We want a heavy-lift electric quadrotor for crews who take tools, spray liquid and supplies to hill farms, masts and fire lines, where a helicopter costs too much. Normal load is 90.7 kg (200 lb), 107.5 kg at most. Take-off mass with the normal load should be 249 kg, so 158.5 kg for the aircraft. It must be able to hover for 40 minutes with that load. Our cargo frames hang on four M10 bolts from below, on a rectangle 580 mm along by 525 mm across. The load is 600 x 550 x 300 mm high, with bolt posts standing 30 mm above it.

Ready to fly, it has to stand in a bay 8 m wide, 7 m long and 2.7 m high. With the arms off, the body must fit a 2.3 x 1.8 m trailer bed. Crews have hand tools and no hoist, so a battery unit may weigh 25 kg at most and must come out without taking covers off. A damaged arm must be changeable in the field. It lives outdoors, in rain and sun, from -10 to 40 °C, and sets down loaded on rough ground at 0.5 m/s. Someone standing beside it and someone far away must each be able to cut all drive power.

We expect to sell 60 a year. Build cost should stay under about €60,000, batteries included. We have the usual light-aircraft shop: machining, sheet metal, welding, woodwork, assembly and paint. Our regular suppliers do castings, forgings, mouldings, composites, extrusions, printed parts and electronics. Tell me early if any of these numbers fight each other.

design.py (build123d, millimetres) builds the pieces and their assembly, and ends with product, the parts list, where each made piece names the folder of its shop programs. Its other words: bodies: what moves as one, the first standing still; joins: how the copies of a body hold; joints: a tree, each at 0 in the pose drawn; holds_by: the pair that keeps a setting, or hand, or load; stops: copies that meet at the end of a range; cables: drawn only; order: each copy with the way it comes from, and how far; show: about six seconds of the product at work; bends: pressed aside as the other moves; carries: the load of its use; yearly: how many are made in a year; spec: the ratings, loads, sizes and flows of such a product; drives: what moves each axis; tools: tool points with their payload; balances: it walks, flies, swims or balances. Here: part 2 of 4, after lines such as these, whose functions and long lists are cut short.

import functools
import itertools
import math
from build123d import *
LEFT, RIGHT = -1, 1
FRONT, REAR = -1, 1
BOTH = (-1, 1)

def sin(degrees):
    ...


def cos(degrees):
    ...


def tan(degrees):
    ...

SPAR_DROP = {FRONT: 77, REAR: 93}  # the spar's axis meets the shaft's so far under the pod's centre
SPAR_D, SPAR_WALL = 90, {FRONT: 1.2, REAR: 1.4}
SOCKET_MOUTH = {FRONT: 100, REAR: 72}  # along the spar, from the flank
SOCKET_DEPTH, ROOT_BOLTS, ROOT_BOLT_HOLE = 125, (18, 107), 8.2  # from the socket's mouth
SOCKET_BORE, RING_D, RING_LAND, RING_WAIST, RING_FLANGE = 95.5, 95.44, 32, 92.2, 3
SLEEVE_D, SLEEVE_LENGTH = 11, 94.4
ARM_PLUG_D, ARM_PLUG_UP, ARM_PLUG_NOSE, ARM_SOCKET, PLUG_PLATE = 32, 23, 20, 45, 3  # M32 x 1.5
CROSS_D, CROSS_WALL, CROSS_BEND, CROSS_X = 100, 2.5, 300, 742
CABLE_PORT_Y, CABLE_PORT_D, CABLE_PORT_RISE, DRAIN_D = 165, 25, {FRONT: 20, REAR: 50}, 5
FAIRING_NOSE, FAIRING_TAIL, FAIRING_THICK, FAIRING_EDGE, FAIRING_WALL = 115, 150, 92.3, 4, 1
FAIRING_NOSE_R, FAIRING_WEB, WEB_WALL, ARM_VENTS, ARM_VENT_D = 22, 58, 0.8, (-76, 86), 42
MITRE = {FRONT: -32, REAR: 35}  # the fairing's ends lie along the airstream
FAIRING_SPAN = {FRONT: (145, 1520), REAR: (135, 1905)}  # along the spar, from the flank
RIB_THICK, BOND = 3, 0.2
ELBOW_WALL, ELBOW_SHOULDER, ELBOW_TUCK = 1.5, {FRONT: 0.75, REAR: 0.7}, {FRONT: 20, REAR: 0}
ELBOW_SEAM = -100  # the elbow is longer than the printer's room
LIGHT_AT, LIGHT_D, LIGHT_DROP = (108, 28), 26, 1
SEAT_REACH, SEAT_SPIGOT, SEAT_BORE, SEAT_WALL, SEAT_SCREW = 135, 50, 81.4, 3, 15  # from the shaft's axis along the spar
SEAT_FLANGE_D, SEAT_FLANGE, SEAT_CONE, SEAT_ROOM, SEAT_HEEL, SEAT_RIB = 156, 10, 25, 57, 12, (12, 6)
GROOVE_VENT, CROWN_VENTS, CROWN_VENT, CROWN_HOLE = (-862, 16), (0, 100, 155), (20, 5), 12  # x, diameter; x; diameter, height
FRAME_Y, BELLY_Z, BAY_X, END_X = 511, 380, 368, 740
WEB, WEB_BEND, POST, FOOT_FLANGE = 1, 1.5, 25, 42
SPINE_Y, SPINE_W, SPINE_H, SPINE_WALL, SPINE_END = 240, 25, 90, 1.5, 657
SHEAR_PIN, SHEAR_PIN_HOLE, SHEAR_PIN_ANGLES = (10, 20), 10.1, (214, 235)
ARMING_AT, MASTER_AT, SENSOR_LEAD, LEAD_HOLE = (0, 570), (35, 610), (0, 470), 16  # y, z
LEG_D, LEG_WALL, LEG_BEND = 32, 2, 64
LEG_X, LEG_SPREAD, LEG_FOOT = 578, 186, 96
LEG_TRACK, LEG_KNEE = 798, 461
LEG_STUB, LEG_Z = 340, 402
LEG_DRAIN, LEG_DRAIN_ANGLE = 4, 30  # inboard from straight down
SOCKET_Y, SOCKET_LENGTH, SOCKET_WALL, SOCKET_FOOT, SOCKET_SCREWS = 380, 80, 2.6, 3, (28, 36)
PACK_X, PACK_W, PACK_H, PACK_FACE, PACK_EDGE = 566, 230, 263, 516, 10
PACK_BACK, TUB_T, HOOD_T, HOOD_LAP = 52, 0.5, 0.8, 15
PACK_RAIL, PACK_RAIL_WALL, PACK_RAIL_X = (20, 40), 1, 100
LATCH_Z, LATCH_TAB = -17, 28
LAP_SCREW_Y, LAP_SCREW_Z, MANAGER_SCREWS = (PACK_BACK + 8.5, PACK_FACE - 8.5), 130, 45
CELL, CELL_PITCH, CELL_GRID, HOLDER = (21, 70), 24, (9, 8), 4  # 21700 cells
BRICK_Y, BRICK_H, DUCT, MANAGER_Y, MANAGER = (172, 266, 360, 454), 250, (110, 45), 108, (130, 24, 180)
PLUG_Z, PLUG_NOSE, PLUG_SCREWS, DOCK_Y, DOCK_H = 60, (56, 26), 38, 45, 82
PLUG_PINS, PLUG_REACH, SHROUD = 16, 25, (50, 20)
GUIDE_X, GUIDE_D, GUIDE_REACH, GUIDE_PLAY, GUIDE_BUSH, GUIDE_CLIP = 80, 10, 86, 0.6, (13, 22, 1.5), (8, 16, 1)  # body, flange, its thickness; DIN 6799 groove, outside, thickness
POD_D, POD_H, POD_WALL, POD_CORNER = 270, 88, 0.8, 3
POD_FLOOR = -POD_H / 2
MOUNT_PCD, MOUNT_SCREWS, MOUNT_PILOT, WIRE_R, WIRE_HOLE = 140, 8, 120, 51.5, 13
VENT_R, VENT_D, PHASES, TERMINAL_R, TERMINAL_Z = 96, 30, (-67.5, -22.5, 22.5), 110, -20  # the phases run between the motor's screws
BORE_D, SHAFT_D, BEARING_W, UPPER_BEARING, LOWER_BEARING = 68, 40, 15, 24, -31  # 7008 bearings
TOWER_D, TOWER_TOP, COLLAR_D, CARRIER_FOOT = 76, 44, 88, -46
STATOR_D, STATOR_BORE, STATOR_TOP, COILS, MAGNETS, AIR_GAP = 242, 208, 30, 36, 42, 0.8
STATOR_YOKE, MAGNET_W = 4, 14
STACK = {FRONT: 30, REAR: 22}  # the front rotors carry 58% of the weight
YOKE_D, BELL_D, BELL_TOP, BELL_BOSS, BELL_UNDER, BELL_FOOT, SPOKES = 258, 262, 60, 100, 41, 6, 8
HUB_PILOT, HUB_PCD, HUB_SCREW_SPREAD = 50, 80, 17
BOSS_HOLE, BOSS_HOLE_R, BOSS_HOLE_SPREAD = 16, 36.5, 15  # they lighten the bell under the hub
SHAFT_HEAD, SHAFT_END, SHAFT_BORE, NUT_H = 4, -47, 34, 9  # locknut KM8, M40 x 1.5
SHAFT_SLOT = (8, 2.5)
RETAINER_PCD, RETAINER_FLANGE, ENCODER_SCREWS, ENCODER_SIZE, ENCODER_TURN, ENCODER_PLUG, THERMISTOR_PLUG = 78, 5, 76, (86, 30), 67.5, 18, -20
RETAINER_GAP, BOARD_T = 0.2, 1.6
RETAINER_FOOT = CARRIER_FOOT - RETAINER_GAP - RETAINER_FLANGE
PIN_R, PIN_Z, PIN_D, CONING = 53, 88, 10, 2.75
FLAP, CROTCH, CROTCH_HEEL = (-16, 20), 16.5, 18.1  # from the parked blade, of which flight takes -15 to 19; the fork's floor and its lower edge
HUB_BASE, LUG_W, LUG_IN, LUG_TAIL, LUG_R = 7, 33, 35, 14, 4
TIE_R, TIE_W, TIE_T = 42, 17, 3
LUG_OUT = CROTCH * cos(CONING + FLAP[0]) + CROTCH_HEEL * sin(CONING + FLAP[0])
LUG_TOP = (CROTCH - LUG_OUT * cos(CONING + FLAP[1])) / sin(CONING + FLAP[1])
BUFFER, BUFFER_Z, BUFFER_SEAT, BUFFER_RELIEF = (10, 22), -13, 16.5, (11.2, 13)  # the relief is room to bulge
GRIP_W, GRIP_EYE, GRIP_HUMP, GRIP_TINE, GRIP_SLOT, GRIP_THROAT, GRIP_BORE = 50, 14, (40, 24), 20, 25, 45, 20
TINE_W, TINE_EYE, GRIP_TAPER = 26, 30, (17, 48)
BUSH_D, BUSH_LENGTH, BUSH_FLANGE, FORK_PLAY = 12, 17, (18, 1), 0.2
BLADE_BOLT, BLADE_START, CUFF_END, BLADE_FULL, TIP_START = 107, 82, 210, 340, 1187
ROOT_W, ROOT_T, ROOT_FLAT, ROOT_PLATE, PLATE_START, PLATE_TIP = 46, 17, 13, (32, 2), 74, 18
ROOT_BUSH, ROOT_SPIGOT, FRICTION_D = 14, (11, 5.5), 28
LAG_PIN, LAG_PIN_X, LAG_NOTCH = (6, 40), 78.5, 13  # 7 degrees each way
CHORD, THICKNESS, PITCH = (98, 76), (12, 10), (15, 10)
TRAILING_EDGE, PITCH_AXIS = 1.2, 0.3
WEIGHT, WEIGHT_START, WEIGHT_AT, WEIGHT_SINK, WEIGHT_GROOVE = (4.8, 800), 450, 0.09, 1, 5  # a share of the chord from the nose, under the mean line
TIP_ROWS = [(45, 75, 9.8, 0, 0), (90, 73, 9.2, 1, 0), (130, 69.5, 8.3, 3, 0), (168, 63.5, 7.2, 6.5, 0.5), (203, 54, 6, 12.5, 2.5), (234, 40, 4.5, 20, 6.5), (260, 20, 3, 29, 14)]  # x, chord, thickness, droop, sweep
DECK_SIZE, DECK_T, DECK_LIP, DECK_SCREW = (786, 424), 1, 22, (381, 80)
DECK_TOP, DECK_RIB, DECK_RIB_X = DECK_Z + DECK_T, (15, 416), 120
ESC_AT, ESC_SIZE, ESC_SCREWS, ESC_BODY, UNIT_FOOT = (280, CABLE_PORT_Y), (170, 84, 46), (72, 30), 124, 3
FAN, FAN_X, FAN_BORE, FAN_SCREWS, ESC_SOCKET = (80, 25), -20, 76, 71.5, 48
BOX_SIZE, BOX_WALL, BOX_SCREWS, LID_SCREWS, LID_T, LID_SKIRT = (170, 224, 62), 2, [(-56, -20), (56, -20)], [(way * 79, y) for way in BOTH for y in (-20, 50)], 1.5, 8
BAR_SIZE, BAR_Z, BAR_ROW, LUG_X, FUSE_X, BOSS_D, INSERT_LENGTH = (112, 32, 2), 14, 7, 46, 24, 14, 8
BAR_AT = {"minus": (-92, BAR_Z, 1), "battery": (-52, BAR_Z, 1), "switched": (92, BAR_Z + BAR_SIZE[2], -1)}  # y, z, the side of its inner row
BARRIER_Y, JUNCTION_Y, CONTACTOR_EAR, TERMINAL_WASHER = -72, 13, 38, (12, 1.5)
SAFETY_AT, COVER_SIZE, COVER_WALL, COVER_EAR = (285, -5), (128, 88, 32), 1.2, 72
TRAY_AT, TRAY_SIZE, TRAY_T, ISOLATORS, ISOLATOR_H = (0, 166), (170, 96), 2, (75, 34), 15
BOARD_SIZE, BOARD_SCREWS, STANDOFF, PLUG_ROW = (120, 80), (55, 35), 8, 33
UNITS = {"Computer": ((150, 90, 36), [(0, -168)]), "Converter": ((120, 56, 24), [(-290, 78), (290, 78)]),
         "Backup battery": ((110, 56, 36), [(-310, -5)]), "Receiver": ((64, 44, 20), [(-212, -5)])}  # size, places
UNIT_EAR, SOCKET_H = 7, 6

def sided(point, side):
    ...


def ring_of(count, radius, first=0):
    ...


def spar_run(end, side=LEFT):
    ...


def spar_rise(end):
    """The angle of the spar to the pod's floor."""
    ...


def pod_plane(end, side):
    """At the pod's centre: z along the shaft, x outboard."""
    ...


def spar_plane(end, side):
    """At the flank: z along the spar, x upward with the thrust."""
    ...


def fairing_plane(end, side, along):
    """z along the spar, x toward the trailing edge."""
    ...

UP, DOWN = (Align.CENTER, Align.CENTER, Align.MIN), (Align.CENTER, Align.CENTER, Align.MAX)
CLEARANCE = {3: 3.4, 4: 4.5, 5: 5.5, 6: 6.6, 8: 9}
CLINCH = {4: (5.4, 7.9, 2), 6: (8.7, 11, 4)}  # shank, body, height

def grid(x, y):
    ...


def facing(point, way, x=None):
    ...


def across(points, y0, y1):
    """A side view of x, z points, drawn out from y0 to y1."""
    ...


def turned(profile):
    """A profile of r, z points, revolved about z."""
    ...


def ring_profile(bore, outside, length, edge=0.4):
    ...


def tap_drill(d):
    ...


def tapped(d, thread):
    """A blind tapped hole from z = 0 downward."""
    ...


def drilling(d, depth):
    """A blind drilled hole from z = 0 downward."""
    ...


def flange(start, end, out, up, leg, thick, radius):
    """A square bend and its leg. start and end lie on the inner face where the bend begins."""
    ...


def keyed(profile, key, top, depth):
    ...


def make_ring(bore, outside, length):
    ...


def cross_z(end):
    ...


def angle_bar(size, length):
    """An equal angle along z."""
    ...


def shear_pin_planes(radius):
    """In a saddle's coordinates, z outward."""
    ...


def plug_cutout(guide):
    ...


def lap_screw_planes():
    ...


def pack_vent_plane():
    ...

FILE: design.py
def make_battery_tub():
    half, back, front = PACK_W / 2 - HOOD_T - 0.1, PACK_BACK + HOOD_T + 1.5, PACK_FACE - HOOD_T - 1.5
    flat, high = half - TUB_T - PACK_EDGE, PACK_H - HOOD_T - 1.5
    with BuildPart() as tub:
        with Locations((-flat, back, 0)):
            Box(2 * flat, front - back, TUB_T, align=Align.MIN)
        for way in BOTH:
            add(flange((way * flat, back, TUB_T), (way * flat, front, TUB_T), (way, 0, 0), (0, 0, 1), high - TUB_T - PACK_EDGE, TUB_T, PACK_EDGE))
        fillet(tub.edges().filter_by(Axis.X).group_by(Axis.Z)[-1], PACK_EDGE)
        with Locations(*lap_screw_planes(), *[(way * MANAGER_SCREWS, MANAGER_Y) for way in BOTH]):
            Cylinder(CLEARANCE[4] / 2, 6, mode=Mode.SUBTRACT)
    return tub.part


def make_battery_hood():
    """Face, top and back of a module. The face runs on as the latch tab, the back as a tongue between the rails.
    A bead of non-setting butyl closes its laps, end seams and corners against rain, and lets it unscrew for service; the bead is left off"""
    flat, roof = PACK_W / 2 - HOOD_T - 1, PACK_H - HOOD_T
    reach, lap = PACK_EDGE + HOOD_T, HOOD_LAP - HOOD_T - 1
    back, front, drop = PACK_BACK + reach, PACK_FACE - reach, PACK_H - reach
    with BuildPart() as hood:
        with Locations((-flat + 1, back, roof)):
            Box(2 * flat - 2, front - back, HOOD_T, align=Align.MIN)
        add(flange((1 - flat, front, roof), (flat - 1, front, roof), (0, 1, 0), (0, 0, -1), drop + LATCH_TAB, HOOD_T, PACK_EDGE))
        add(flange((1 - flat, back, roof), (flat - 1, back, roof), (0, -1, 0), (0, 0, -1), drop - 0.5, HOOD_T, PACK_EDGE))
        with Locations((0, PACK_BACK, 1)):
            Box(2 * PACK_RAIL_X - PACK_RAIL[0] - 1, HOOD_T, 13, align=(Align.CENTER, Align.MIN, Align.MAX))
        for way in BOTH:
            with Locations((way * (flat - 0.5), back + 3, roof)):
                Box(1, front - back - 6, HOOD_T, align=(Align.CENTER, Align.MIN, Align.MIN))
            add(flange((way * flat, back + 3, roof), (way * flat, front - 3, roof), (way, 0, 0), (0, 0, -1), lap, HOOD_T, 1))
            for y, inward in ((PACK_FACE - HOOD_T, -1), (PACK_BACK + HOOD_T, 1)):
                with Locations((way * (flat - 0.5), y - inward * HOOD_T / 2, 4)):
                    Box(1, HOOD_T, drop - 12, align=UP)
                add(flange((way * flat, y, 4), (way * flat, y, drop - 8), (way, 0, 0), (0, inward, 0), lap, HOOD_T, 1))
        with Locations(*[Plane((way * PACK_RAIL_X, PACK_FACE, LATCH_Z), z_dir=(0, 1, 0)) for way in BOTH]):
            Cylinder(3.5, 4, mode=Mode.SUBTRACT)
        with Locations(*lap_screw_planes()):
            Cylinder(CLEARANCE[4] / 2, 6, mode=Mode.SUBTRACT)
        with Locations(pack_vent_plane()):
            Cylinder(CROWN_HOLE / 2, 4, mode=Mode.SUBTRACT)
        with BuildSketch(Plane((0, PACK_BACK, PLUG_Z), (1, 0, 0), (0, 1, 0))):
            add(plug_cutout(GUIDE_BUSH[0]))
        extrude(amount=2, both=True, mode=Mode.SUBTRACT)
    return hood.part


def make_cell_brick():
    """24s3p of 21700 cells between two holders, with a terminal deck in the duct; y along the cells"""
    wide, long = PACK_W - 2 * (HOOD_T + TUB_T + 0.2), CELL[1] + 2 * HOLDER
    with BuildPart() as brick:
        for way in BOTH:
            with BuildSketch(Plane.XZ.offset(way * (CELL[1] + HOLDER) / 2)):
                RectangleRounded(wide, BRICK_H, PACK_EDGE, align=(Align.CENTER, Align.MIN))
                with Locations((0, BRICK_H)):
                    Rectangle(*DUCT, align=(Align.CENTER, Align.MAX), mode=Mode.SUBTRACT)
            extrude(amount=HOLDER / 2, both=True)
        with BuildSketch(Plane.XZ):
            with Locations((0, 5 + CELL_PITCH * CELL_GRID[1] / 2)):
                with GridLocations(CELL_PITCH, CELL_PITCH, *CELL_GRID):
                    Circle(CELL[0] / 2)
        extrude(amount=CELL[1] / 2, both=True)
        with Locations((0, 0, BRICK_H - DUCT[1])):
            Box(DUCT[0], long, 4, align=DOWN)
            with Locations((-30, -25), (-30, 25), (30, 0)):
                Box(16, 16, 16, align=UP)
    return brick.part


def make_battery_manager():
    """Cell monitor, isolating switch and fuse of one module"""
    with BuildPart() as unit:
        Box(*MANAGER, align=UP)
        fillet(unit.edges().filter_by(Axis.Y), 5)
        with Locations(*[(way * MANAGER_SCREWS, 0) for way in BOTH]):
            Cylinder(2, 10, align=UP, mode=Mode.SUBTRACT)
    return unit.part


def make_nutplate():
    return turned([(2, 0), (6, 0), (6, 0.8), (3.5, 0.8), (3.5, 4.5), (2, 4.5)])


def make_lead_grommet():
    r = LEAD_HOLE / 2
    return turned([(r - 4, -WEB - 3), (r - 0.5, -WEB - 3), (r + 1, -WEB), (r, -WEB), (r, 0), (r + 2, 0), (r + 2, 2), (r - 4, 2)])


def connector(nose):
    """A blind-mate half: its body lies behind the panel at z = 0, and its nose stands out through it."""
    with BuildPart() as half:
        Box(2 * PLUG_SCREWS + 14, PLUG_NOSE[1] + 10, 18, align=DOWN)
        with BuildSketch():
            RectangleRounded(*PLUG_NOSE, 3.7)
        extrude(amount=nose)
        with Locations((-PLUG_SCREWS, 0), (PLUG_SCREWS, 0)):
            Hole(2, 10)
    return half.part


def make_battery_plug():
    """A shroud keeps fingers off its pins."""
    with BuildPart() as plug:
        add(connector(HOOD_T + 3))
        with BuildSketch():
            RectangleRounded(*SHROUD, 4)
            RectangleRounded(SHROUD[0] - 3, SHROUD[1] - 3, 2.5, mode=Mode.SUBTRACT)
        extrude(amount=PLUG_REACH)
        with Locations((-PLUG_PINS, 0), (PLUG_PINS, 0)):
            add(turned([(0, 0), (4, 0), (4, PLUG_REACH - 6), (2.5, PLUG_REACH - 3), (0, PLUG_REACH - 3)]))
    return plug.part


def make_battery_socket():
    """Its insert floats in its case, and the plug's shroud centres it."""
    nose, deep = PACK_BACK - DOCK_Y + WEB - 3.5, PLUG_REACH - 4
    with BuildPart() as socket:
        add(connector(nose))
        with BuildSketch(Plane.XY.offset(nose)):
            RectangleRounded(SHROUD[0] + 0.6, SHROUD[1] + 0.6, 4.3)
            RectangleRounded(SHROUD[0] - 3.6, SHROUD[1] - 3.6, 2.2, mode=Mode.SUBTRACT)
        extrude(amount=-deep, mode=Mode.SUBTRACT)
        chamfer(socket.faces().filter_by(Axis.Z).group_by(Axis.Z)[-1].sort_by(SortBy.AREA)[0].inner_wires().edges(), 1.5)
        with Locations((-PLUG_PINS, 0, nose), (PLUG_PINS, 0, nose)):
            CounterSinkHole(4.1, 5.6, deep - 2, 90)
    return socket.part


def guide_pin_profile():
    """From one tip to the other; z = 0 is the middle of the dock."""
    r, groove, clip = GUIDE_D / 2, GUIDE_CLIP[0] / 2, DOCK_Y + GUIDE_CLIP[2] + 0.1
    half = [(r, DOCK_Y), (groove, DOCK_Y), (groove, clip), (r, clip), (r, GUIDE_REACH - 8), (r - 2.5, GUIDE_REACH), (0, GUIDE_REACH)]
    return [(x, -z) for x, z in half[::-1]] + half


def make_guide_pin():
    """Runs through the dock. A pair finds each module before its plug does, and holds its inner end down"""
    return turned(guide_pin_profile())


def make_guide_clip():
    groove, outside, thick = GUIDE_CLIP
    with BuildPart() as clip:
        add(make_ring(groove, outside, thick))
        with Locations((outside / 2, 0)):
            Box(outside, 0.9 * groove, 3 * thick, mode=Mode.SUBTRACT)
    return clip.part


def guide_bush_profile():
    """From the mouth round the outside, and back up the blind bore; z = 0 is the hood's back."""
    (body, rim, thick), bore, floor = GUIDE_BUSH, (GUIDE_D + GUIDE_PLAY) / 2, PACK_BACK - GUIDE_REACH - 1
    tip = floor - bore * tan(20)
    return [(bore + 1, thick), (rim / 2, thick), (rim / 2, 0), (body / 2, 0), (body / 2, tip - 1), (body / 2 - 0.5, tip - 1.5), (0, tip - 1.5), (0, tip), (bore, floor), (bore, thick - 1)]


def make_guide_bush():
    return turned(guide_bush_profile())


def make_dock():
    """Holds the sockets of two modules back to back"""
    flat, half = DOCK_Y - WEB - WEB_BEND, PACK_RAIL_X + PACK_RAIL[0] / 2 - 4
    with BuildPart() as dock:
        with BuildSketch():
            Rectangle(2 * half, 2 * flat)
            RectangleRounded(2 * PACK_RAIL_X - 44, 2 * flat - 28, 14, mode=Mode.SUBTRACT)
        extrude(amount=WEB)
        for way in BOTH:
            add(flange((-half, way * flat, WEB), (half, way * flat, WEB), (0, way, 0), (0, 0, 1), DOCK_H - WEB - WEB_BEND, WEB, WEB_BEND))
        with BuildSketch(Plane.XZ):
            with Locations((0, PLUG_Z)):
                add(plug_cutout(GUIDE_D))
        extrude(amount=DOCK_Y + 1, both=True, mode=Mode.SUBTRACT)
    return dock.part


# ---------------------------------------------------------------- legs and arms

def bent_tube(points, d, wall, radius):
    with BuildPart() as tube:
        with BuildLine() as path:
            FilletPolyline(*points, radius=radius)
        with BuildSketch(Plane(points[0], z_dir=points[1] - points[0])):
            Circle(d / 2)
            Circle(d / 2 - wall, mode=Mode.SUBTRACT)
        sweep(path=path.wire())
    return tube.part


def leg_points():
    half = [(LEG_SPREAD, -LEG_STUB, LEG_Z), (LEG_SPREAD, -LEG_KNEE, LEG_Z), (LEG_FOOT, -LEG_TRACK, LEG_D / 2)]
    return [Vector(-x, y, z) for x, y, z in half] + [Vector(*p) for p in half[::-1]]


def leg_drain_plane():
    """On the foot's axis, z out through the drain, which opens just clear of the ground."""
    return Plane((0, -LEG_TRACK, LEG_D / 2), (1, 0, 0), (0, sin(LEG_DRAIN_ANGLE), -cos(LEG_DRAIN_ANGLE)))


def make_leg():
    with BuildPart() as leg:
        add(bent_tube(leg_points(), LEG_D, LEG_WALL, LEG_BEND))
        with Locations(Plane((0, -SOCKET_Y, LEG_Z), z_dir=(1, 0, 0))):
            Cylinder(CLEARANCE[6] / 2, 2 * (LEG_SPREAD + LEG_D), mode=Mode.SUBTRACT)
        with Locations(leg_drain_plane()):
            Cylinder(LEG_DRAIN / 2, LEG_D, align=UP, mode=Mode.SUBTRACT)
    return leg.part


def cross_points(end):
    """The cross tube's centre line: mouth, bend, bend, mouth."""
    spar = spar_plane(end, LEFT)
    mouth = spar.origin + spar.z_dir * SOCKET_MOUTH[end]
    knee = spar.origin + spar.z_dir * ((end * CROSS_X - spar.origin.X) / spar.z_dir.X)
    return [mouth, knee, sided(tuple(knee), -1), sided(tuple(mouth), -1)]


def socket_plane(end, side):
    """In the socket's mouth, z outward."""
    return spar_plane(end, side).offset(SOCKET_MOUTH[end])


def root_bolt_planes(end, side):
    """On the spar's axis, z along the bolt toward its head. The bolts lie level, where the thrust doesn't strain the spar."""
    mouth = socket_plane(end, side)
    outboard = mouth.y_dir * math.copysign(1, side * mouth.y_dir.Y)
    return [Plane(mouth.origin - mouth.z_dir * back, mouth.z_dir, outboard) for back in ROOT_BOLTS]


def socket_profile():
    """From the mouth inward."""
    r = SOCKET_BORE / 2
    return [(r + 0.2, 0), (r, -0.8), (r, -SOCKET_DEPTH - 1)]


def cable_port_plane(end, side):
    """On the cross tube's axis, z out through the port."""
    rise = CABLE_PORT_RISE[end]
    return Plane((end * CROSS_X, side * CABLE_PORT_Y, cross_z(end)), (0, 1, 0), (-end * cos(rise), 0, sin(rise)))


def saddle_at(end, side):
    return facing((end * CROSS_X, side * SPINE_Y, cross_z(end)), (0, -end, 0), (end, 0, 0))


def tube_pin_planes(end):
    """On the cross tube's skin, z outward."""
    return [Plane(saddle_at(end, side) * pin.location) for side in BOTH for pin in shear_pin_planes(CROSS_D / 2)]


def make_cross_tube(end):
    """One bent tube is the sockets of both arms and the beam between them. Its ends are rounded on a mandrel and honed."""
    with BuildPart() as tube:
        add(bent_tube(cross_points(end), CROSS_D, CROSS_WALL, CROSS_BEND))
        for side in BOTH:
            with Locations(socket_plane(end, side)):
                add(turned([(0, 0), *socket_profile(), (0, socket_profile()[-1][1])]), mode=Mode.SUBTRACT)
            with Locations(*root_bolt_planes(end, side)):
                Cylinder(ROOT_BOLT_HOLE / 2, CROSS_D + 4, mode=Mode.SUBTRACT)
            with Locations(cable_port_plane(end, side)):
                Cylinder(CABLE_PORT_D / 2, CROSS_D, align=UP, mode=Mode.SUBTRACT)
        with Locations(*tube_pin_planes(end)):
            Hole(SHEAR_PIN_HOLE / 2, 8)
        with Locations((end * CROSS_X, 0, cross_z(end))):
            Cylinder(DRAIN_D / 2, CROSS_D, align=DOWN, mode=Mode.SUBTRACT)
    return tube.part


def make_grommet():
    """Open rubber grommet; z = 0 is the tube's axis"""
    r, inner, outer = CABLE_PORT_D / 2, CROSS_D / 2 - CROSS_WALL - 2.4, CROSS_D / 2
    return turned([(r - 1.5, inner - 2), (r + 2, inner - 2), (r + 2, inner), (r, inner), (r, outer), (r + 3, outer), (r + 3, outer + 2), (r - 1.5, outer + 2)])


def spar_ends(end):
    return SOCKET_MOUTH[end] - SOCKET_DEPTH + PLUG_PLATE, spar_run(end).length - SEAT_REACH


def make_spar(end):
    root, tip = spar_ends(end)
    with BuildPart() as spar:
        with BuildSketch(Plane.XY.offset(root)):
            Circle(SPAR_D / 2)
            Circle(SPAR_D / 2 - SPAR_WALL[end], mode=Mode.SUBTRACT)
        extrude(amount=tip - root)
        with Locations(*[Plane((0, 0, SOCKET_MOUTH[end] - back), z_dir=(0, 1, 0)) for back in ROOT_BOLTS]):
            Cylinder(SLEEVE_D / 2 + 0.05, SPAR_D + 4, mode=Mode.SUBTRACT)
        with Locations(Plane((0, 0, tip - SEAT_SCREW), z_dir=(1, 0, 0))):
            Cylinder(CLEARANCE[6] / 2, SPAR_D, align=UP, mode=Mode.SUBTRACT)
    return spar.part


def root_ring_profile():
    """From the inner end up the outside, and down the bore; z = 0 is the socket's mouth."""
    bore, land, waist, foot = SPAR_D / 2 + 0.1, RING_D / 2, RING_WAIST / 2, -SOCKET_DEPTH
    return [(bore, foot), (land - 1, foot), (land, foot + 3), (land, foot + RING_LAND), (waist, foot + RING_LAND + 4), (waist, -RING_LAND - 4), (land, -RING_LAND), (land, 0),
            (CROSS_D / 2, 0), (CROSS_D / 2, RING_FLANGE), (bore + 0.6, RING_FLANGE), (bore, RING_FLANGE - 0.6)]


def make_root_ring():
    """Bonded on the spar, it doubles the wall inside the socket and bears on two lands; its flange stops on the mouth"""
    with BuildPart() as ring:
        add(turned(root_ring_profile()))
        with Locations(*[Plane((0, 0, -back), z_dir=(0, 1, 0)) for back in ROOT_BOLTS]):
            Cylinder(SLEEVE_D / 2 + 0.05, RING_D + 4, mode=Mode.SUBTRACT)
    return ring.part


def make_root_sleeve():
    """Bonded across the spar, so that a root bolt clamps solid metal"""
    return make_ring(ROOT_BOLT_HOLE, SLEEVE_D, SLEEVE_LENGTH)


def make_plug_plate():
    """Closes the spar's root and carries the arm's plug above the sleeves; water drains at its foot"""
    with BuildPart() as plate:
        with BuildSketch():
            Circle(SPAR_D / 2)
            with Locations((ARM_PLUG_UP, 0)):
                Circle(ARM_PLUG_D / 2 + 0.15, mode=Mode.SUBTRACT)
            with Locations((8 - SPAR_D / 2, 0)):
                Circle(DRAIN_D / 2 + 1.5, mode=Mode.SUBTRACT)
        extrude(amount=PLUG_PLATE)
    return plate.part


def make_arm_plug():
    """Its flange bears on z = 0, and its threaded nose stands out through the plate."""
    r = ARM_PLUG_D / 2
    return turned([(0, -24), (r - 2, -24), (r - 2, -3), (r + 3, -3), (r + 3, 0), (r, 0), (r, ARM_PLUG_NOSE), (0, ARM_PLUG_NOSE)])


def make_arm_socket():
    """The keyed cable half with its coupling ring; z = 0 is the face that meets the plug."""
    r = ARM_PLUG_D / 2
    return turned([(0, 0), (r, 0), (r, -10), (r + 2.5, -10), (r + 2.5, 10), (r - 1, 12), (r - 1, ARM_SOCKET - 12), (r - 4, ARM_SOCKET - 8), (r - 4, ARM_SOCKET), (0, ARM_SOCKET)])


def strut_arcs(inset):
    """The upper half of the arm's section as three arcs from nose to tail: centre x, centre y, radius, and the x where each ends."""
    half, edge, front = FAIRING_THICK / 2, FAIRING_EDGE / 2, FAIRING_NOSE - FAIRING_NOSE_R
    shoulder = (front ** 2 + half ** 2 - FAIRING_NOSE_R ** 2) / (2 * (half - FAIRING_NOSE_R))
    back = (FAIRING_TAIL ** 2 + (half - edge) ** 2) / (2 * (half - edge))
    tail = math.sqrt((back - inset) ** 2 - (back - half + edge + inset / 4) ** 2)
    return [(-front, 0, FAIRING_NOSE_R - inset, -front * (shoulder - inset) / (shoulder - FAIRING_NOSE_R)), (0, half - shoulder, shoulder - inset, 0), (0, half - back, back - inset, tail)]


def strut_half(x, inset):
    centre_x, centre_y, radius, _ = next(arc for arc in strut_arcs(inset) if x <= arc[3] + 0.001)
    return centre_y + math.sqrt(max(radius ** 2 - (x - centre_x) ** 2, 0))


def strut_section(inset=0, stretch=1):
    stations = [inset - FAIRING_NOSE] + [arc[3] for arc in strut_arcs(inset)]
    spot = lambda x, face: (x * stretch, face * strut_half(x, inset))
    with BuildSketch() as section:
        with BuildLine():
            ThreePointArc(spot(stations[1], 1), (stations[0] * stretch, 0), spot(stations[1], -1))
            for face, (start, end) in itertools.product(BOTH, itertools.pairwise(stations[1:])):
                ThreePointArc(*[spot(x, face) for x in (start, (start + end) / 2, end)])
            Line(*[spot(stations[-1], face) for face in BOTH])
        make_face()
    return section.sketch


def mitred(section, end, length):
    """The section drawn along z between two planes that lie along the airstream."""
    with BuildPart() as strut:
        extrude(Pos(0, 0, -200) * section, amount=length + 400, dir=(0, 0, 1))
        for z, keep in ((0, Keep.TOP), (length, Keep.BOTTOM)):
            split(bisect_by=Plane((0, 0, z), z_dir=(-sin(MITRE[end]), 0, cos(MITRE[end]))), keep=keep)
    return strut.part


def fairing_section():
    with BuildSketch() as section:
        add(strut_section())
        add(strut_section(FAIRING_WALL), mode=Mode.SUBTRACT)
        with Locations((FAIRING_WEB, 0)):
            Rectangle(WEB_WALL, FAIRING_THICK)
        add(strut_section(), mode=Mode.INTERSECT)
    return section.sketch


def make_fairing(end):
    """Bonded to the elbow alone, and free to grow along the spar in the sun."""
    with BuildPart() as fairing:
        add(mitred(fairing_section(), end, FAIRING_SPAN[end][1] - FAIRING_SPAN[end][0]))
    return fairing.part


def arm_vents(end):
    """In a mitred end: the motor's cooling air goes up through them, and rain comes down."""
    return [(x / cos(MITRE[end]), 0) for x in ARM_VENTS]


def make_root_rib(end):
    """A flat plate on the fairing's mitred end."""
    slant, drift = cos(MITRE[end]), RIB_THICK * tan(MITRE[end]) / 2
    with BuildPart() as rib:
        with BuildSketch():
            add(strut_section(stretch=1 / slant))
            with Locations((-drift, 0)):
                Ellipse((SPAR_D / 2 + BOND) / slant + abs(drift), SPAR_D / 2 + BOND, mode=Mode.SUBTRACT)
            with Locations(*arm_vents(end)):
                Circle(ARM_VENT_D / 2, mode=Mode.SUBTRACT)
        extrude(amount=RIB_THICK)
    return rib.part


def spar_in_pod(end, back=0):
    """On the spar's axis in the pod's coordinates, so far back from the shaft's axis: z outboard, x upward."""
    rise = spar_rise(end)
    return Plane((0, 0, -SPAR_DROP[end]), (-sin(rise), 0, cos(rise)), (cos(rise), 0, sin(rise))).offset(-back)


def seat_screw_plane(end):
    spar = spar_in_pod(end, SEAT_REACH + SEAT_SCREW)
    return Plane(spar.origin, spar.z_dir, spar.x_dir)


def elbow_mouth(end):
    """The fairing's outer end in the left pod's coordinates."""
    return Plane(pod_plane(end, LEFT).location.inverse() * fairing_plane(end, LEFT, FAIRING_SPAN[end][1]).location)


@functools.cache
def elbow_body(end, inset):
    """Flows from the fairing's end to the pod's floor, in the left pod's coordinates."""
    mouth = elbow_mouth(end)
    nose, tail = FAIRING_NOSE - inset, strut_arcs(inset)[-1][3]
    upper = [(x, strut_half(x, inset)) for x in [tail * k / 7 for k in range(7, 0, -1)] + [nose * cos(a) for a in range(90, 180, 13)]]
    outline = upper + [(-nose, 0)] + [(x, -y) for x, y in upper[::-1]]
    aft = math.degrees(math.atan2(mouth.x_dir.Y, mouth.x_dir.X)) + MITRE[end] / 4
    above = mouth.y_dir * (1 if mouth.y_dir.Z > 0 else -1)
    rails = []
    for k, (x, y) in enumerate(outline):
        start = mouth.from_local_coords((x, 0, x * tan(MITRE[end]) + (2 * inset))) + above * y
        angle = aft + 3 + 354 * k / (len(outline) - 1)
        out, outboard = Vector(cos(angle), sin(angle), 0), max(cos(angle), 0)
        reach = POD_D / 2 - 0.5 - ELBOW_TUCK[end] * max(cos(angle - 55), 0) ** 3 - inset * (1.2 + 0.6 * outboard)
        rim = out * reach + Vector(0, 0, POD_FLOOR - (0 if inset else BOND))
        run, climb = max((rim - start).dot(mouth.z_dir), 12), rim.Z - start.Z
        shoulder = start + mouth.z_dir * (run * ELBOW_SHOULDER[end]) + above * (min(y, 0) * 0.15)
        rails.append(Edge.make_bezier(start, shoulder, rim - (Vector(0, 0, 1) + out * (0.7 * outboard)) * min(0.4 * climb, 22), rim))
    wires = []
    for k in range(9):
        points = [rail.position_at(k / 8) for rail in rails]
        wires.append(Wire([Edge.make_spline(points, parameters=list(range(len(points)))), Edge.make_line(points[-1], points[0])]))
    return Solid.make_loft(wires)


@functools.cache
def elbow_shell(end):
    with BuildPart() as elbow:
        add(elbow_body(end, 0))
        add(elbow_body(end, ELBOW_WALL), mode=Mode.SUBTRACT)
        with Locations(spar_in_pod(end, SEAT_REACH - 8)):
            Cylinder(SPAR_D / 2 + BOND, 200, align=DOWN, mode=Mode.SUBTRACT)
        with Locations(seat_screw_plane(end)):
            Cylinder(6.5, 90, align=UP, mode=Mode.SUBTRACT)
        with Locations(elbow_mouth(end).location * Rot(0, -MITRE[end], 0)):
            with Locations(*arm_vents(end)):
                Cylinder(ARM_VENT_D / 2, 8, mode=Mode.SUBTRACT)
        if end == FRONT:
            with Locations((*LIGHT_AT, POD_FLOOR + 1)):
                Cylinder(LIGHT_D / 2 + 0.1, 60, align=DOWN, mode=Mode.SUBTRACT)
    return elbow.part


@functools.cache
def left_elbow(end, keep):
    with BuildPart() as half:
        add(elbow_shell(end))
        split(bisect_by=Plane.YZ.offset(ELBOW_SEAM), keep=keep)
    return half.part


def elbow_half(end, side, keep):
    with BuildPart() as half:
        add(left_elbow(end, keep))
        if side == RIGHT:
            mirror(about=Plane.XZ, mode=Mode.REPLACE)
    return half.part


def make_cuff(end, side):
    return elbow_half(end, side, Keep.BOTTOM)


def make_bowl(end, side):
    return elbow_half(end, side, Keep.TOP)


def make_position_light():
    with BuildPart() as light:
        Cylinder(LIGHT_D / 2, 44, align=DOWN)
        fillet(light.edges().sort_by(Axis.Z)[0], 5)
    return light.part


def seat_spigot(end):
    return SPAR_D / 2 - SPAR_WALL[end] - 0.1


def seat_bore(end, length):
    """A rib along its top gives the locking screw its thread."""
    radius = SEAT_BORE / 2
    with BuildPart() as bore:
        with Locations(spar_in_pod(end)):
            Cylinder(radius, length, align=DOWN)
            with Locations((radius, 0, 0)):
                Box(2 * SEAT_RIB[1], SEAT_RIB[0], SEAT_REACH + SEAT_SCREW + 8, align=DOWN, mode=Mode.SUBTRACT)
    return bore.part


def seat_cone(end, radius, neck):
    """The funnel from the motor's flange down to the tube, or the room inside it. Its neck leans with the slide that draws it."""
    deep = 80
    with BuildPart() as cone:
        with BuildSketch(Plane((2, 0, POD_FLOOR - SEAT_FLANGE))):
            Circle(radius)
        extrude(amount=neck, dir=spar_in_pod(end).x_dir)
        with Locations((2, 0, POD_FLOOR - SEAT_FLANGE)):
            Cone(radius - deep * tan(SEAT_CONE), radius, deep, align=DOWN)
    return cone.part


def seat_casting(end, stock=0, room=SEAT_ROOM):
    """Spigot, tube, funnel and flange; the underside is cut away to lie inside the elbow."""
    spigot, under = seat_spigot(end), POD_FLOOR - SEAT_FLANGE
    heel, sole = (spar_in_pod(end, SEAT_REACH - 10).from_local_coords((up - SPAR_D / 2, 0, 0)) for up in (SEAT_HEEL, -20))
    toe = Vector(SEAT_FLANGE_D / 2, 0, under - 8)
    with BuildPart() as seat:
        with Locations(spar_in_pod(end)):
            Cylinder(spigot, SEAT_REACH, align=DOWN)
        add(seat_cone(end, SEAT_ROOM + SEAT_WALL + 0.5, 1))
        if end == FRONT:  # a web fills the narrow gap between tube and flange
            with Locations((4 - SEAT_FLANGE_D / 2, 0, under + 1)):
                Box(24, 40, 16, align=(Align.MIN, Align.CENTER, Align.MAX))
        add(across([(heel.X, heel.Z), (toe.X, toe.Z), (toe.X, sole.Z), (sole.X, sole.Z)], -80, 80), mode=Mode.SUBTRACT)
        split(bisect_by=Plane.XY.offset(under + 2), keep=Keep.BOTTOM)
        with Locations((0, 0, under)):
            Cylinder(SEAT_FLANGE_D / 2, SEAT_FLANGE + stock, align=UP)
        with Locations(spar_in_pod(end, SEAT_REACH)):
            Cylinder(SPAR_D / 2, 5, align=UP)
            Cylinder(spigot + stock, SEAT_SPIGOT, align=DOWN)
        add(seat_bore(end, SEAT_REACH + SEAT_SPIGOT + 1), mode=Mode.SUBTRACT)
        add(seat_cone(end, room, 20), mode=Mode.SUBTRACT)
    return seat.part


def make_motor_seat(end):
    """Investment casting that joins spar and motor"""
    with BuildPart() as seat:
        add(seat_casting(end))
        with Locations((0, 0, POD_FLOOR)):
            Hole(MOUNT_PILOT / 2 + 0.02, 3)
            with PolarLocations(MOUNT_PCD / 2, MOUNT_SCREWS):
                Hole(3, SEAT_FLANGE + 2)
                Hole(tap_drill(6) / 2, SEAT_FLANGE + 13)
        with Locations(seat_screw_plane(end)):
            Cylinder(3, SPAR_D, align=UP, mode=Mode.SUBTRACT)
    return seat.part


# ---------------------------------------------------------------- motor

def make_pod():
    """The spun cup round the motor. Cooling air comes up the arm and through its floor."""
    with BuildPart() as pod:
        Cylinder(POD_D / 2, POD_H)
        fillet(pod.edges().sort_by(Axis.Z)[0], POD_CORNER)
        offset(amount=-POD_WALL, openings=pod.faces().sort_by(Axis.Z)[-1])
        Hole(MOUNT_PILOT / 2 + 0.25)
        with PolarLocations(MOUNT_PCD / 2, MOUNT_SCREWS):
            Hole(CLEARANCE[6] / 2)
        with PolarLocations(VENT_R, MOUNT_SCREWS, 180 / MOUNT_SCREWS):
            Hole(VENT_D / 2)
    return pod.part

def sector_windows(inner, outer, spoke, corner):
    """The openings between straight spokes; the first is centred on +x."""
    with BuildSketch() as windows:
        Circle(outer)
        Circle(inner, mode=Mode.SUBTRACT)
        with PolarLocations(outer / 2, SPOKES, 180 / SPOKES):
            Rectangle(outer + 2, spoke, mode=Mode.SUBTRACT)
        fillet(windows.vertices(), corner)
    return windows.sketch


CARRIER_FLANGE = (POD_FLOOR + POD_WALL, POD_FLOOR + POD_WALL + 4.5)
CARRIER_COLLAR = -30


def stator_z(end):
    return STATOR_TOP - STACK[end]


def spider_z(end):
    return stator_z(end) - 3


def carrier_profile(end):
    """From the bore's mouth round the outside, and back down the bore."""
    r, pilot, rim, tower, seat = BORE_D / 2 - 0.01, MOUNT_PILOT / 2 - 0.01, SEAT_FLANGE_D / 2, TOWER_D / 2, STATOR_BORE / 2 - 0.02
    shoulder = UPPER_BEARING + BEARING_W
    return [(r + 0.8, CARRIER_FOOT), (pilot - 0.5, CARRIER_FOOT), (pilot, CARRIER_FOOT + 0.5), (pilot, CARRIER_FLANGE[0]), (rim, CARRIER_FLANGE[0]), (rim, CARRIER_FLANGE[1]),
            (COLLAR_D / 2, CARRIER_FLANGE[1]), (COLLAR_D / 2, CARRIER_COLLAR), (tower, CARRIER_COLLAR), (tower, spider_z(end)), (seat + 3, spider_z(end)), (seat + 3, stator_z(end)), (seat, stator_z(end)),
            (seat, STATOR_TOP - 1), (seat - 0.6, STATOR_TOP), (tower, STATOR_TOP), (tower, TOWER_TOP - 0.5), (tower - 0.5, TOWER_TOP), (r - 3, TOWER_TOP), (r - 3, shoulder), (r, shoulder), (r, CARRIER_FOOT + 0.8)]


def retainer_screws():
    return ring_of(4, RETAINER_PCD / 2, 180 / MOUNT_SCREWS)


def wire_holes():
    return [(WIRE_R * cos(a), WIRE_R * sin(a)) for a in PHASES]


def carrier_windows():
    return sector_windows(TOWER_D / 2 + 0.5, STATOR_BORE / 2 - 2.5, 3.5, 5.5)


def make_stator_carrier(end):
    """Bearing tower, stator seat and mounting flange in one"""
    with BuildPart() as carrier:
        add(turned(carrier_profile(end)))
        with BuildSketch(Plane.XY.offset(spider_z(end))):
            add(carrier_windows())
        extrude(amount=STATOR_TOP - spider_z(end), mode=Mode.SUBTRACT)
        with Locations((0, 0, CARRIER_FLANGE[1])):
            with PolarLocations(MOUNT_PCD / 2, MOUNT_SCREWS):
                Hole(CLEARANCE[6] / 2, 10)
            with Locations(*wire_holes()):
                Hole(WIRE_HOLE / 2, 10)
        with Locations(*[Plane((x, y, CARRIER_FOOT), z_dir=(0, 0, -1)) for x, y in retainer_screws()]):
            add(tapped(4, 9), mode=Mode.SUBTRACT)
    return carrier.part


def make_wire_bush():
    r, deep = WIRE_HOLE / 2, CARRIER_FLANGE[1] - CARRIER_FOOT
    return turned([(r - 1.5, -deep), (r, -deep), (r, 0), (r + 0.8, 0), (r + 0.8, 1.2), (r - 1.5, 1.2)])


def make_stator(end):
    """Frameless stator: laminated yoke, 36 wound teeth and three terminals"""
    back, tip = STATOR_BORE / 2 + STATOR_YOKE, STATOR_D / 2
    with BuildPart() as stator:
        with BuildSketch(Plane.XY.offset(stator_z(end))):
            Circle(tip)
            Circle(tip - 2, mode=Mode.SUBTRACT)
            with PolarLocations(tip, COILS, 180 / COILS):
                Rectangle(8, 3, mode=Mode.SUBTRACT)
            with PolarLocations((back + tip) / 2 - 1, COILS):
                Rectangle(tip - back, 8)
            Circle(back)
            Circle(STATOR_BORE / 2, mode=Mode.SUBTRACT)
        extrude(amount=STACK[end])
        with BuildPart(mode=Mode.PRIVATE) as coil:
            with BuildSketch(Plane.YZ):
                RectangleRounded(17, STACK[end] + 10, 6)
            extrude(amount=4.5, both=True)
        with Locations((0, 0, STATOR_TOP - STACK[end] / 2)):
            with PolarLocations(back + 5.3, COILS):
                add(coil.part)
        with Locations(*[Rot(0, 0, angle) * Pos(TERMINAL_R + 4, 0, TERMINAL_Z - 6) for angle in PHASES]):
            Box(8, 12, stator_z(end) - TERMINAL_Z + 7, align=UP)
    return stator.part


def make_magnet_ring(end):
    """Frameless rotor: a steel yoke lined with 42 magnets"""
    inner = STATOR_D / 2 + AIR_GAP
    with BuildPart() as ring:
        with BuildSketch(Plane.XY.offset(stator_z(end) - 1)):
            Circle(YOKE_D / 2)
            Circle(inner + 3.2, mode=Mode.SUBTRACT)
            with PolarLocations(inner + 1.7, MAGNETS):
                Rectangle(3.4, MAGNET_W)
        extrude(amount=STACK[end] + 2)
    return ring.part


def bell_profile():
    """From the bore's top over the cone, down the skirt and back inside."""
    r, rim, seat, foot = SHAFT_D / 2 + 0.01, BELL_D / 2, YOKE_D / 2 + 0.03, BELL_FOOT
    return [(r + 1, BELL_TOP), (BELL_BOSS / 2, BELL_TOP), (rim, POD_H / 2), (rim, foot), (seat + 0.5, foot), (seat, foot + 0.5), (seat, STATOR_TOP + 1), (seat - 1.5, STATOR_TOP + 1),
            (seat - 1.5, BELL_UNDER), (BELL_BOSS / 2, TOWER_TOP + 1), (r + 0.5, TOWER_TOP + 1), (r, TOWER_TOP + 1.5), (r, BELL_TOP - 1)]


def hub_screws():
    return [spot for way in BOTH for spot in ring_of(3, HUB_PCD / 2, 60 + way * HUB_SCREW_SPREAD)]


def boss_holes():
    return [spot for way in BOTH for spot in ring_of(3, BOSS_HOLE_R, way * BOSS_HOLE_SPREAD)]


def bell_windows():
    return sector_windows(BELL_BOSS / 2 + 1, BELL_D / 2 - 8, 9, 8)


def make_bell():
    """The spoked cone that carries magnets and hub; its boss runs close over the tower and roofs the upper bearing."""
    with BuildPart() as bell:
        add(turned(bell_profile()))
        with BuildSketch(Plane.XY.offset(BELL_UNDER)):
            add(bell_windows())
        extrude(amount=BELL_TOP - BELL_UNDER, mode=Mode.SUBTRACT)
        with Locations(*hub_screws()):
            Hole(4)
        with Locations(*boss_holes()):
            Hole(BOSS_HOLE / 2)
    return bell.part


def shaft_profile():
    """From the thread's end up the outside, and down the bore."""
    r, head, top, bore = SHAFT_D / 2, HUB_PILOT / 2 - 0.01, BELL_TOP + SHAFT_HEAD, SHAFT_BORE / 2
    return [(0, SHAFT_END + 1.5), (5.05, SHAFT_END + 1.5), (5.05, SHAFT_END), (r - 1.2, SHAFT_END), (r, SHAFT_END + 1.2), (r, LOWER_BEARING - 1), (r - 1.2, LOWER_BEARING - 1), (r - 1.2, LOWER_BEARING + 2),
            (r + 0.005, LOWER_BEARING + 2), (r + 0.005, BELL_TOP), (head, BELL_TOP), (head, top - 0.5), (head - 0.5, top), (bore, top), (bore, SHAFT_END + 7), (0, SHAFT_END + 7)]


def make_shaft():
    """Hollow; its head pilots the hub, and its foot holds the encoder's magnet. A bar in the slot holds it while the locknut's socket, 58 across, is turned"""
    with BuildPart() as shaft:
        add(turned(shaft_profile()))
        with Locations((0, 0, BELL_TOP + SHAFT_HEAD)):
            Box(HUB_PILOT + 2, *SHAFT_SLOT, align=DOWN, mode=Mode.SUBTRACT)
    return shaft.part


def bearing_ring(inner, outer):
    return turned(ring_profile(inner, outer, BEARING_W, 0.8))


def make_bearing_inner():
    return bearing_ring(SHAFT_D, 53.8)


def make_bearing_outer():
    return bearing_ring(54, BORE_D)


SPACER_LENGTH = UPPER_BEARING - LOWER_BEARING - BEARING_W
INNER_SPACER, OUTER_SPACER, SHAFT_COLLAR = (SHAFT_D + 0.1, 46, SPACER_LENGTH), (63, BORE_D - 0.1, SPACER_LENGTH), (SHAFT_D + 0.1, 48, TOWER_TOP + 1 - UPPER_BEARING - BEARING_W)


def make_inner_spacer():
    """With the outer spacer it sets the bearings' preload"""
    return turned(ring_profile(*INNER_SPACER))


def make_outer_spacer():
    return turned(ring_profile(*OUTER_SPACER))


def make_shaft_collar():
    return turned(ring_profile(*SHAFT_COLLAR))


def make_shaft_nut():
    """KM8 locknut with a nylon ring; it bears on z = 0 and hangs below."""
    with BuildPart() as nut:
        add(turned([(SHAFT_D / 2, 0), (25, 0), (29, -2.3), (29, -NUT_H), (SHAFT_D / 2, -NUT_H)]))
        with PolarLocations(29, 4):
            Box(5, 6, 30, mode=Mode.SUBTRACT)
    return nut.part


def retainer_profile():
    r, foot, top = BORE_D / 2 - 0.05, RETAINER_FOOT, CARRIER_FOOT - RETAINER_GAP
    return [(31, foot), (COLLAR_D / 2 - 0.5, foot), (COLLAR_D / 2, foot + 0.5), (COLLAR_D / 2, top), (r, top), (r, LOWER_BEARING - 0.6), (r - 0.6, LOWER_BEARING), (31, LOWER_BEARING)]


def encoder_screws():
    return ring_of(2, ENCODER_SCREWS / 2, ENCODER_TURN)


def make_retainer():
    """Clamps the outer rings before its flange can seat, and carries the encoder board"""
    with BuildPart() as retainer:
        add(turned(retainer_profile()))
        with Locations(*retainer_screws()):
            Hole(CLEARANCE[4] / 2)
        with Locations(*encoder_screws()):
            Hole(1.5)
    return retainer.part


def board(size, screws, corner=3):
    with BuildPart() as bare:
        with BuildSketch():
            RectangleRounded(*size, corner)
            with Locations(*screws):
                Circle(1.6, mode=Mode.SUBTRACT)
        extrude(amount=BOARD_T)
    return bare.part


def make_encoder_board():
    return board(ENCODER_SIZE, [(way * ENCODER_SCREWS / 2, 0) for way in BOTH])


def make_encoder_magnet():
    return turned([(0, 0), (5, 0), (5, 3), (0, 3)])


# ---------------------------------------------------------------- hub and grips

def lug_plan():
    """Narrow at its tail, between the hub's screws, and wide round the pin."""
    shoulder = PIN_R - BUSH_FLANGE[0] / 2 - 1
    half = [(LUG_IN, LUG_TAIL / 2), (shoulder, LUG_W / 2), (PIN_R + LUG_OUT, LUG_W / 2)]
    with BuildSketch() as lug:
        Polygon(*[(x, -y) for x, y in half], *half[::-1], align=None)
        fillet(lug.vertices(), LUG_R)
    return lug.sketch


def make_hub():
    """Three lugs carry the flap pins. A lug's foot stops a blade going down, and its top edge going up."""
    with BuildPart() as hub:
        with BuildSketch(Plane.XY.offset(BELL_TOP)) as base:
            Circle(BELL_BOSS / 2)
            with PolarLocations(0, 3):
                add(lug_plan())
            fillet(base.vertices().filter_by(lambda v: abs(math.hypot(v.X, v.Y) - BELL_BOSS / 2) < 0.01), 6.5)
        extrude(amount=HUB_BASE)
        with BuildSketch(Plane.XY.offset(BELL_TOP + HUB_BASE)):
            with PolarLocations(0, 3):
                add(lug_plan())
        extrude(amount=PIN_Z + LUG_TOP - BELL_TOP - HUB_BASE)
        with Locations((0, 0, BELL_TOP)):
            Cylinder(HUB_PILOT / 2 + 0.01, SHAFT_HEAD + 0.3, align=UP, mode=Mode.SUBTRACT)
        with Locations(*hub_screws()):
            Hole(CLEARANCE[8] / 2)
        with PolarLocations(PIN_R, 3):
            with Locations(Plane((0, 0, PIN_Z), z_dir=(0, 1, 0))):
                Cylinder(BUSH_D / 2, LUG_W + 2, mode=Mode.SUBTRACT)
            with Locations(Plane((LUG_OUT, 0, PIN_Z + BUFFER_Z), z_dir=(1, 0, 0))):
                for d, depth in ((BUFFER[0], BUFFER_SEAT), BUFFER_RELIEF):
                    add(drilling(d, depth), mode=Mode.SUBTRACT)
        with Locations(*[(x, y, PIN_Z + LUG_TOP) for x, y in ring_of(3, TIE_R)]):
            add(tapped(5, 11), mode=Mode.SUBTRACT)
    return hub.part


def make_droop_buffer():
    """Holds a parked blade up, and gives way when it flaps down in cruise. It stands squeezed from 25 by the blade's 420 N"""
    return turned([(0, 0), (BUFFER[0] / 2, 0), (BUFFER[0] / 2, BUFFER[1]), (0, BUFFER[1])])


def make_tie_plate():
    """Ties the lugs' tops together against the blades' pull."""
    with BuildPart() as plate:
        with BuildSketch() as star:
            with PolarLocations(TIE_R / 2, 3):
                SlotCenterToCenter(TIE_R, TIE_W)
            fillet(star.vertices().filter_by(lambda v: math.hypot(v.X, v.Y) < TIE_W), 25)
            with PolarLocations(TIE_R, 3):
                Circle(CLEARANCE[5] / 2, mode=Mode.SUBTRACT)
        extrude(amount=TIE_T)
    return plate.part


GRIP_END, FORK_GAP = BLADE_BOLT + TINE_EYE / 2, LUG_W + 2 * BUSH_FLANGE[1] + FORK_PLAY


def grip_side():
    with BuildSketch() as side:
        with BuildLine():
            FilletPolyline((0, GRIP_EYE), GRIP_HUMP, (BLADE_BOLT - 16, GRIP_TINE), (GRIP_END + 1, GRIP_TINE), radius=20)
            mirror(about=Plane.XZ)
            CenterArc((0, 0), GRIP_EYE, 90, 180)
            Line((GRIP_END + 1, GRIP_TINE), (GRIP_END + 1, -GRIP_TINE))
        make_face()
        with Locations((GRIP_THROAT + 60, 0)):
            RectangleRounded(120, GRIP_SLOT, 10, mode=Mode.SUBTRACT)
        Circle(PIN_D / 2, mode=Mode.SUBTRACT)
    return side.sketch


def grip_plan():
    half = [(-GRIP_EYE - 1, GRIP_W / 2), (GRIP_TAPER[0], GRIP_W / 2), (GRIP_TAPER[1], TINE_W / 2), (BLADE_BOLT, TINE_W / 2)]
    with BuildSketch() as plan:
        Polygon(*[(x, -y) for x, y in half], *half[::-1], align=None)
        with Locations((BLADE_BOLT, 0)):
            Circle(TINE_EYE / 2)
        fillet(plan.vertices().filter_by(lambda v: 0 < v.X < BLADE_BOLT - 1), 15)
        with Locations((BLADE_BOLT, 0)):
            Circle(4.1, mode=Mode.SUBTRACT)
        with Locations((LAG_PIN_X, 0)):
            Circle(LAG_PIN[0] / 2, mode=Mode.SUBTRACT)
        with Locations((CROTCH - 30, 0)):
            RectangleRounded(60, FORK_GAP, 4.2, mode=Mode.SUBTRACT)
    return plan.sketch


def make_grip():
    """A double fork: upright cheeks round the lug, level tines round the blade."""
    with BuildPart() as grip:
        extrude(Plane.XZ * grip_side(), amount=GRIP_W / 2, both=True)
        extrude(grip_plan(), amount=30, both=True, mode=Mode.INTERSECT)
        with Locations(Plane((GRIP_THROAT - 20, 0, 0), z_dir=(1, 0, 0))):
            Cylinder(GRIP_BORE / 2, 40, align=UP, mode=Mode.SUBTRACT)
    return grip.part


def make_flap_bush():
    """PTFE-lined flanged bush; z = 0 is the lug's face."""
    r = PIN_D / 2 + 0.02
    deep = BUSH_LENGTH - BUSH_FLANGE[1]
    return turned([(r, -deep), (BUSH_D / 2, -deep), (BUSH_D / 2, 0), (BUSH_FLANGE[0] / 2, 0), (BUSH_FLANGE[0] / 2, BUSH_FLANGE[1]), (r, BUSH_FLANGE[1])])


def make_flap_pin():
    """ISO 7379 shoulder screw."""
    r = PIN_D / 2 - 0.01
    return keyed([(0, -GRIP_W - 13), (3.5, -GRIP_W - 13), (4, -GRIP_W - 12.5), (4, -GRIP_W), (r, -GRIP_W), (r, 0), (8, 0), (8, 6.3), (7.3, 7), (0, 7)], 5, 7, 4)


# ---------------------------------------------------------------- blades

def mean_line(u):
    """NACA 230, in chords. It has next to no pitching moment, so that the blade keeps its twist."""
    crest = 0.2025
    return 2.66 * (u ** 3 - 3 * crest * u ** 2 + crest ** 2 * (3 - crest) * u if u < crest else crest ** 3 * (1 - u))


def on_chord(u, chord, up):
    """Ahead of the pitch axis and above it."""
    return (PITCH_AXIS - u) * chord, (mean_line(u) - mean_line(PITCH_AXIS)) * chord + up


def pitched(x, y, z, pitch, turning):
    return Vector(x, turning * (y * cos(pitch) - z * sin(pitch)), y * sin(pitch) + z * cos(pitch))


def blade_section(x, chord, thick, pitch, turning, foil=1.0, droop=0.0, sweep=0.0):
    """An aerofoil at x; with foil under 1 it blends into the oval root."""
    points = []
    for k in range(25):
        u = 1 - sin(180 * k / 24)
        face = 1 if k <= 12 else -1
        half = 5 * thick * (0.2969 * u ** 0.5 - 0.126 * u - 0.3516 * u ** 2 + 0.2843 * u ** 3 - 0.1036 * u ** 4) + u * TRAILING_EDGE / 2
        round_angle = 8 + 344 * k / 24
        root = (-ROOT_W / 2 * cos(round_angle), ROOT_T / 2 * sin(round_angle) * (1 + 0.25 * cos(round_angle) ** 2))
        y, z = (foil * w + (1 - foil) * r for w, r in zip(on_chord(u, chord, face * half), root))
        points.append(pitched(x, y, z, foil * pitch, turning) - Vector(0, turning * sweep, droop))
    return Wire([Edge.make_spline(points, parameters=list(range(25))), Edge.make_line(points[-1], points[0])])


def tapered(x):
    """Chord, thickness and pitch."""
    return [inner + (outer - inner) * (x - BLADE_FULL) / (TIP_START - BLADE_FULL) for inner, outer in (CHORD, THICKNESS, PITCH)]


BLADE_STATIONS = (BLADE_START, *range(100, 420, 20), 425, 460, 510, 580, 670, 780, 890, 990, 1070, 1135, TIP_START)


@functools.cache
def blade_body(turning):
    blends = [min(max((x - CUFF_END) / (BLADE_FULL - CUFF_END), 0), 1) for x in BLADE_STATIONS]
    return Solid.make_loft([blade_section(x, *tapered(x), turning, b * b * (3 - 2 * b)) for x, b in zip(BLADE_STATIONS, blends)]
                           + [blade_section(TIP_START + x, chord, thick, PITCH[1], turning, 1, droop, sweep) for x, chord, thick, droop, sweep in TIP_ROWS])


def weight_plane(turning):
    """At the nose weight's inner end: z along it, x downward."""
    inner, outer = (pitched(x, *on_chord(WEIGHT_AT, tapered(x)[0], -WEIGHT_SINK), tapered(x)[2], turning) for x in (WEIGHT_START, TIP_START))
    way = (outer - inner).normalized()
    return Plane(inner, way * way.Z - Vector(0, 0, 1), way)


@functools.cache
def anticlockwise_blade():
    with BuildPart() as groove:
        with BuildSketch(Plane.YZ):
            SlotCenterPoint((0, WEIGHT[1] / 2), (0, 0), WEIGHT_GROOVE)
        extrude(amount=10)
        with BuildSketch(Plane.XZ):
            SlotCenterPoint((0, WEIGHT[1] / 2), (0, 0), WEIGHT_GROOVE)
            split(bisect_by=Plane.YZ)
        revolve(axis=Axis.Z)
    with BuildPart() as blade:
        add(blade_body(1))
        with Locations(*[(CUFF_END, 0, way * (ROOT_FLAT / 2 + 5)) for way in BOTH]):
            Box(200, 80, 10, align=(Align.MAX, Align.CENTER, Align.CENTER), mode=Mode.SUBTRACT)
        with Locations((BLADE_BOLT, 0)):
            Hole(ROOT_BUSH / 2 + 0.05)
        with Locations(weight_plane(1)):
            add(groove.part, mode=Mode.SUBTRACT)
    return blade.part


def make_blade(turning):
    with BuildPart() as blade:
        add(anticlockwise_blade())
        if turning < 0:
            mirror(about=Plane.XZ, mode=Mode.REPLACE)
    return blade.part


def make_nose_weight():
    """Brings the blade's centre of gravity forward to 27% of the chord; epoxy fairs its groove over"""
    return turned([(0, 0), (WEIGHT[0] / 2, 0), (WEIGHT[0] / 2, WEIGHT[1]), (0, WEIGHT[1])])


def make_root_plate():
    """Bonded to each face of the root. The tines clamp the pair, which spreads the blade's pull and torque into the wood; its notch meets the lag pin."""
    wide, thick = ROOT_PLATE
    half = [(PLATE_START, wide / 2), (BLADE_BOLT + 25, wide / 2), (CUFF_END - 1, PLATE_TIP / 2)]
    with BuildPart() as plate:
        with BuildSketch() as outline:
            Polygon(*[(x, -y) for x, y in half], *half[::-1], align=None)
            fillet(outline.vertices(), 5)
            with Locations((BLADE_START, 0)):
                RectangleRounded(20, LAG_NOTCH, 2, align=(Align.MAX, Align.CENTER), mode=Mode.SUBTRACT)
            with Locations((BLADE_BOLT, 0)):
                Circle(ROOT_SPIGOT[0] / 2 + 0.05, mode=Mode.SUBTRACT)
        extrude(amount=thick)
    return plate.part


def root_bush_profile():
    """z = 0 is the middle of the root. The shoulders keep the bolt's clamp off the wood, and the spigots end short of the tines."""
    r, spigot, flat = ROOT_BUSH / 2, ROOT_SPIGOT[0] / 2, ROOT_FLAT / 2
    half = [(r, flat), (spigot, flat), (spigot, flat + ROOT_SPIGOT[1] - 0.4), (spigot - 0.4, flat + ROOT_SPIGOT[1]), (4.05, flat + ROOT_SPIGOT[1])]
    return [(x, -z) for x, z in half[::-1]] + half


def make_root_bush():
    return turned(root_bush_profile())


def friction_washer_profile():
    return ring_profile(ROOT_SPIGOT[0] + 0.1, FRICTION_D, (GRIP_SLOT - ROOT_FLAT) / 2 - ROOT_PLATE[1] - 0.03, 0.3)


def make_friction_washer():
    """Bonded on a root plate. With the blade bolt at 12 N m a pair slips on the tines at 45 N m, and damps the blade's lag"""
    return turned(friction_washer_profile())


# ---------------------------------------------------------------- electrics

def unit_screws(name):
    size, places = UNITS[name]
    return [(x + way * (size[0] / 2 - UNIT_EAR), y) for x, y in places for way in BOTH]


def around(centre, half):
    return [(centre[0] + x, centre[1] + y) for x, y in grid(*half)]


ESC_HOLES = [spot for centre in grid(*ESC_AT) for spot in around(centre, ESC_SCREWS)]
UNIT_HOLES = [spot for name in UNITS for spot in unit_screws(name)]
CONTACTOR_Y = (JUNCTION_Y + BAR_AT["switched"][0] - BAR_ROW) / 2
CONTACTOR_SCREWS = [(way * CONTACTOR_EAR, CONTACTOR_Y) for way in BOTH]


def cover_ears(centre):
    return [(centre[0] + way * COVER_EAR, centre[1]) for way in BOTH]


DECK_NUTS = ESC_HOLES + UNIT_HOLES + BOX_SCREWS + CONTACTOR_SCREWS + cover_ears(SAFETY_AT)


DECK_WINDOWS = {(116, 56): grid(*ESC_AT), (110, 56): [TRAY_AT, *UNITS["Computer"][1]], (80, 32): UNITS["Converter"][1], (140, 56): [(0, -78)], (140, 32): [(0, 90)],
                (170, 42): [(end * 260, -82) for end in BOTH], (50, 90): [(end * 175, 65) for end in BOTH]}  # size: places


def make_deck():
    """Carries the electrics; it is left bare, and earths their cases to the frame."""
    flat, half = DECK_SIZE[1] / 2 - DECK_T - WEB_BEND, BAY_X - 8
    with BuildPart() as deck:
        with BuildSketch():
            RectangleRounded(DECK_SIZE[0], 2 * flat - 4, 5)
            Rectangle(2 * half, 2 * flat)
            for d, spots in ((CLINCH[4][0], DECK_NUTS), (CLEARANCE[4], grid(*DECK_SCREW) + around(TRAY_AT, ISOLATORS)), (4.2, around(SAFETY_AT, BOARD_SCREWS))):
                with Locations(*spots):
                    Circle(d / 2, mode=Mode.SUBTRACT)
            for size, spots in DECK_WINDOWS.items():
                with Locations(*spots):
                    RectangleRounded(*size, 10, mode=Mode.SUBTRACT)
        extrude(amount=DECK_T)
        for side in BOTH:
            add(flange((-half, side * flat, 0), (half, side * flat, 0), (0, side, 0), (0, 0, -1), DECK_LIP - DECK_T - WEB_BEND, DECK_T, WEB_BEND))
    return deck.part


def make_deck_rib():
    return angle_bar(*DECK_RIB)


def fan_screws():
    return around((FAN_X, 0), (FAN_SCREWS / 2, FAN_SCREWS / 2))
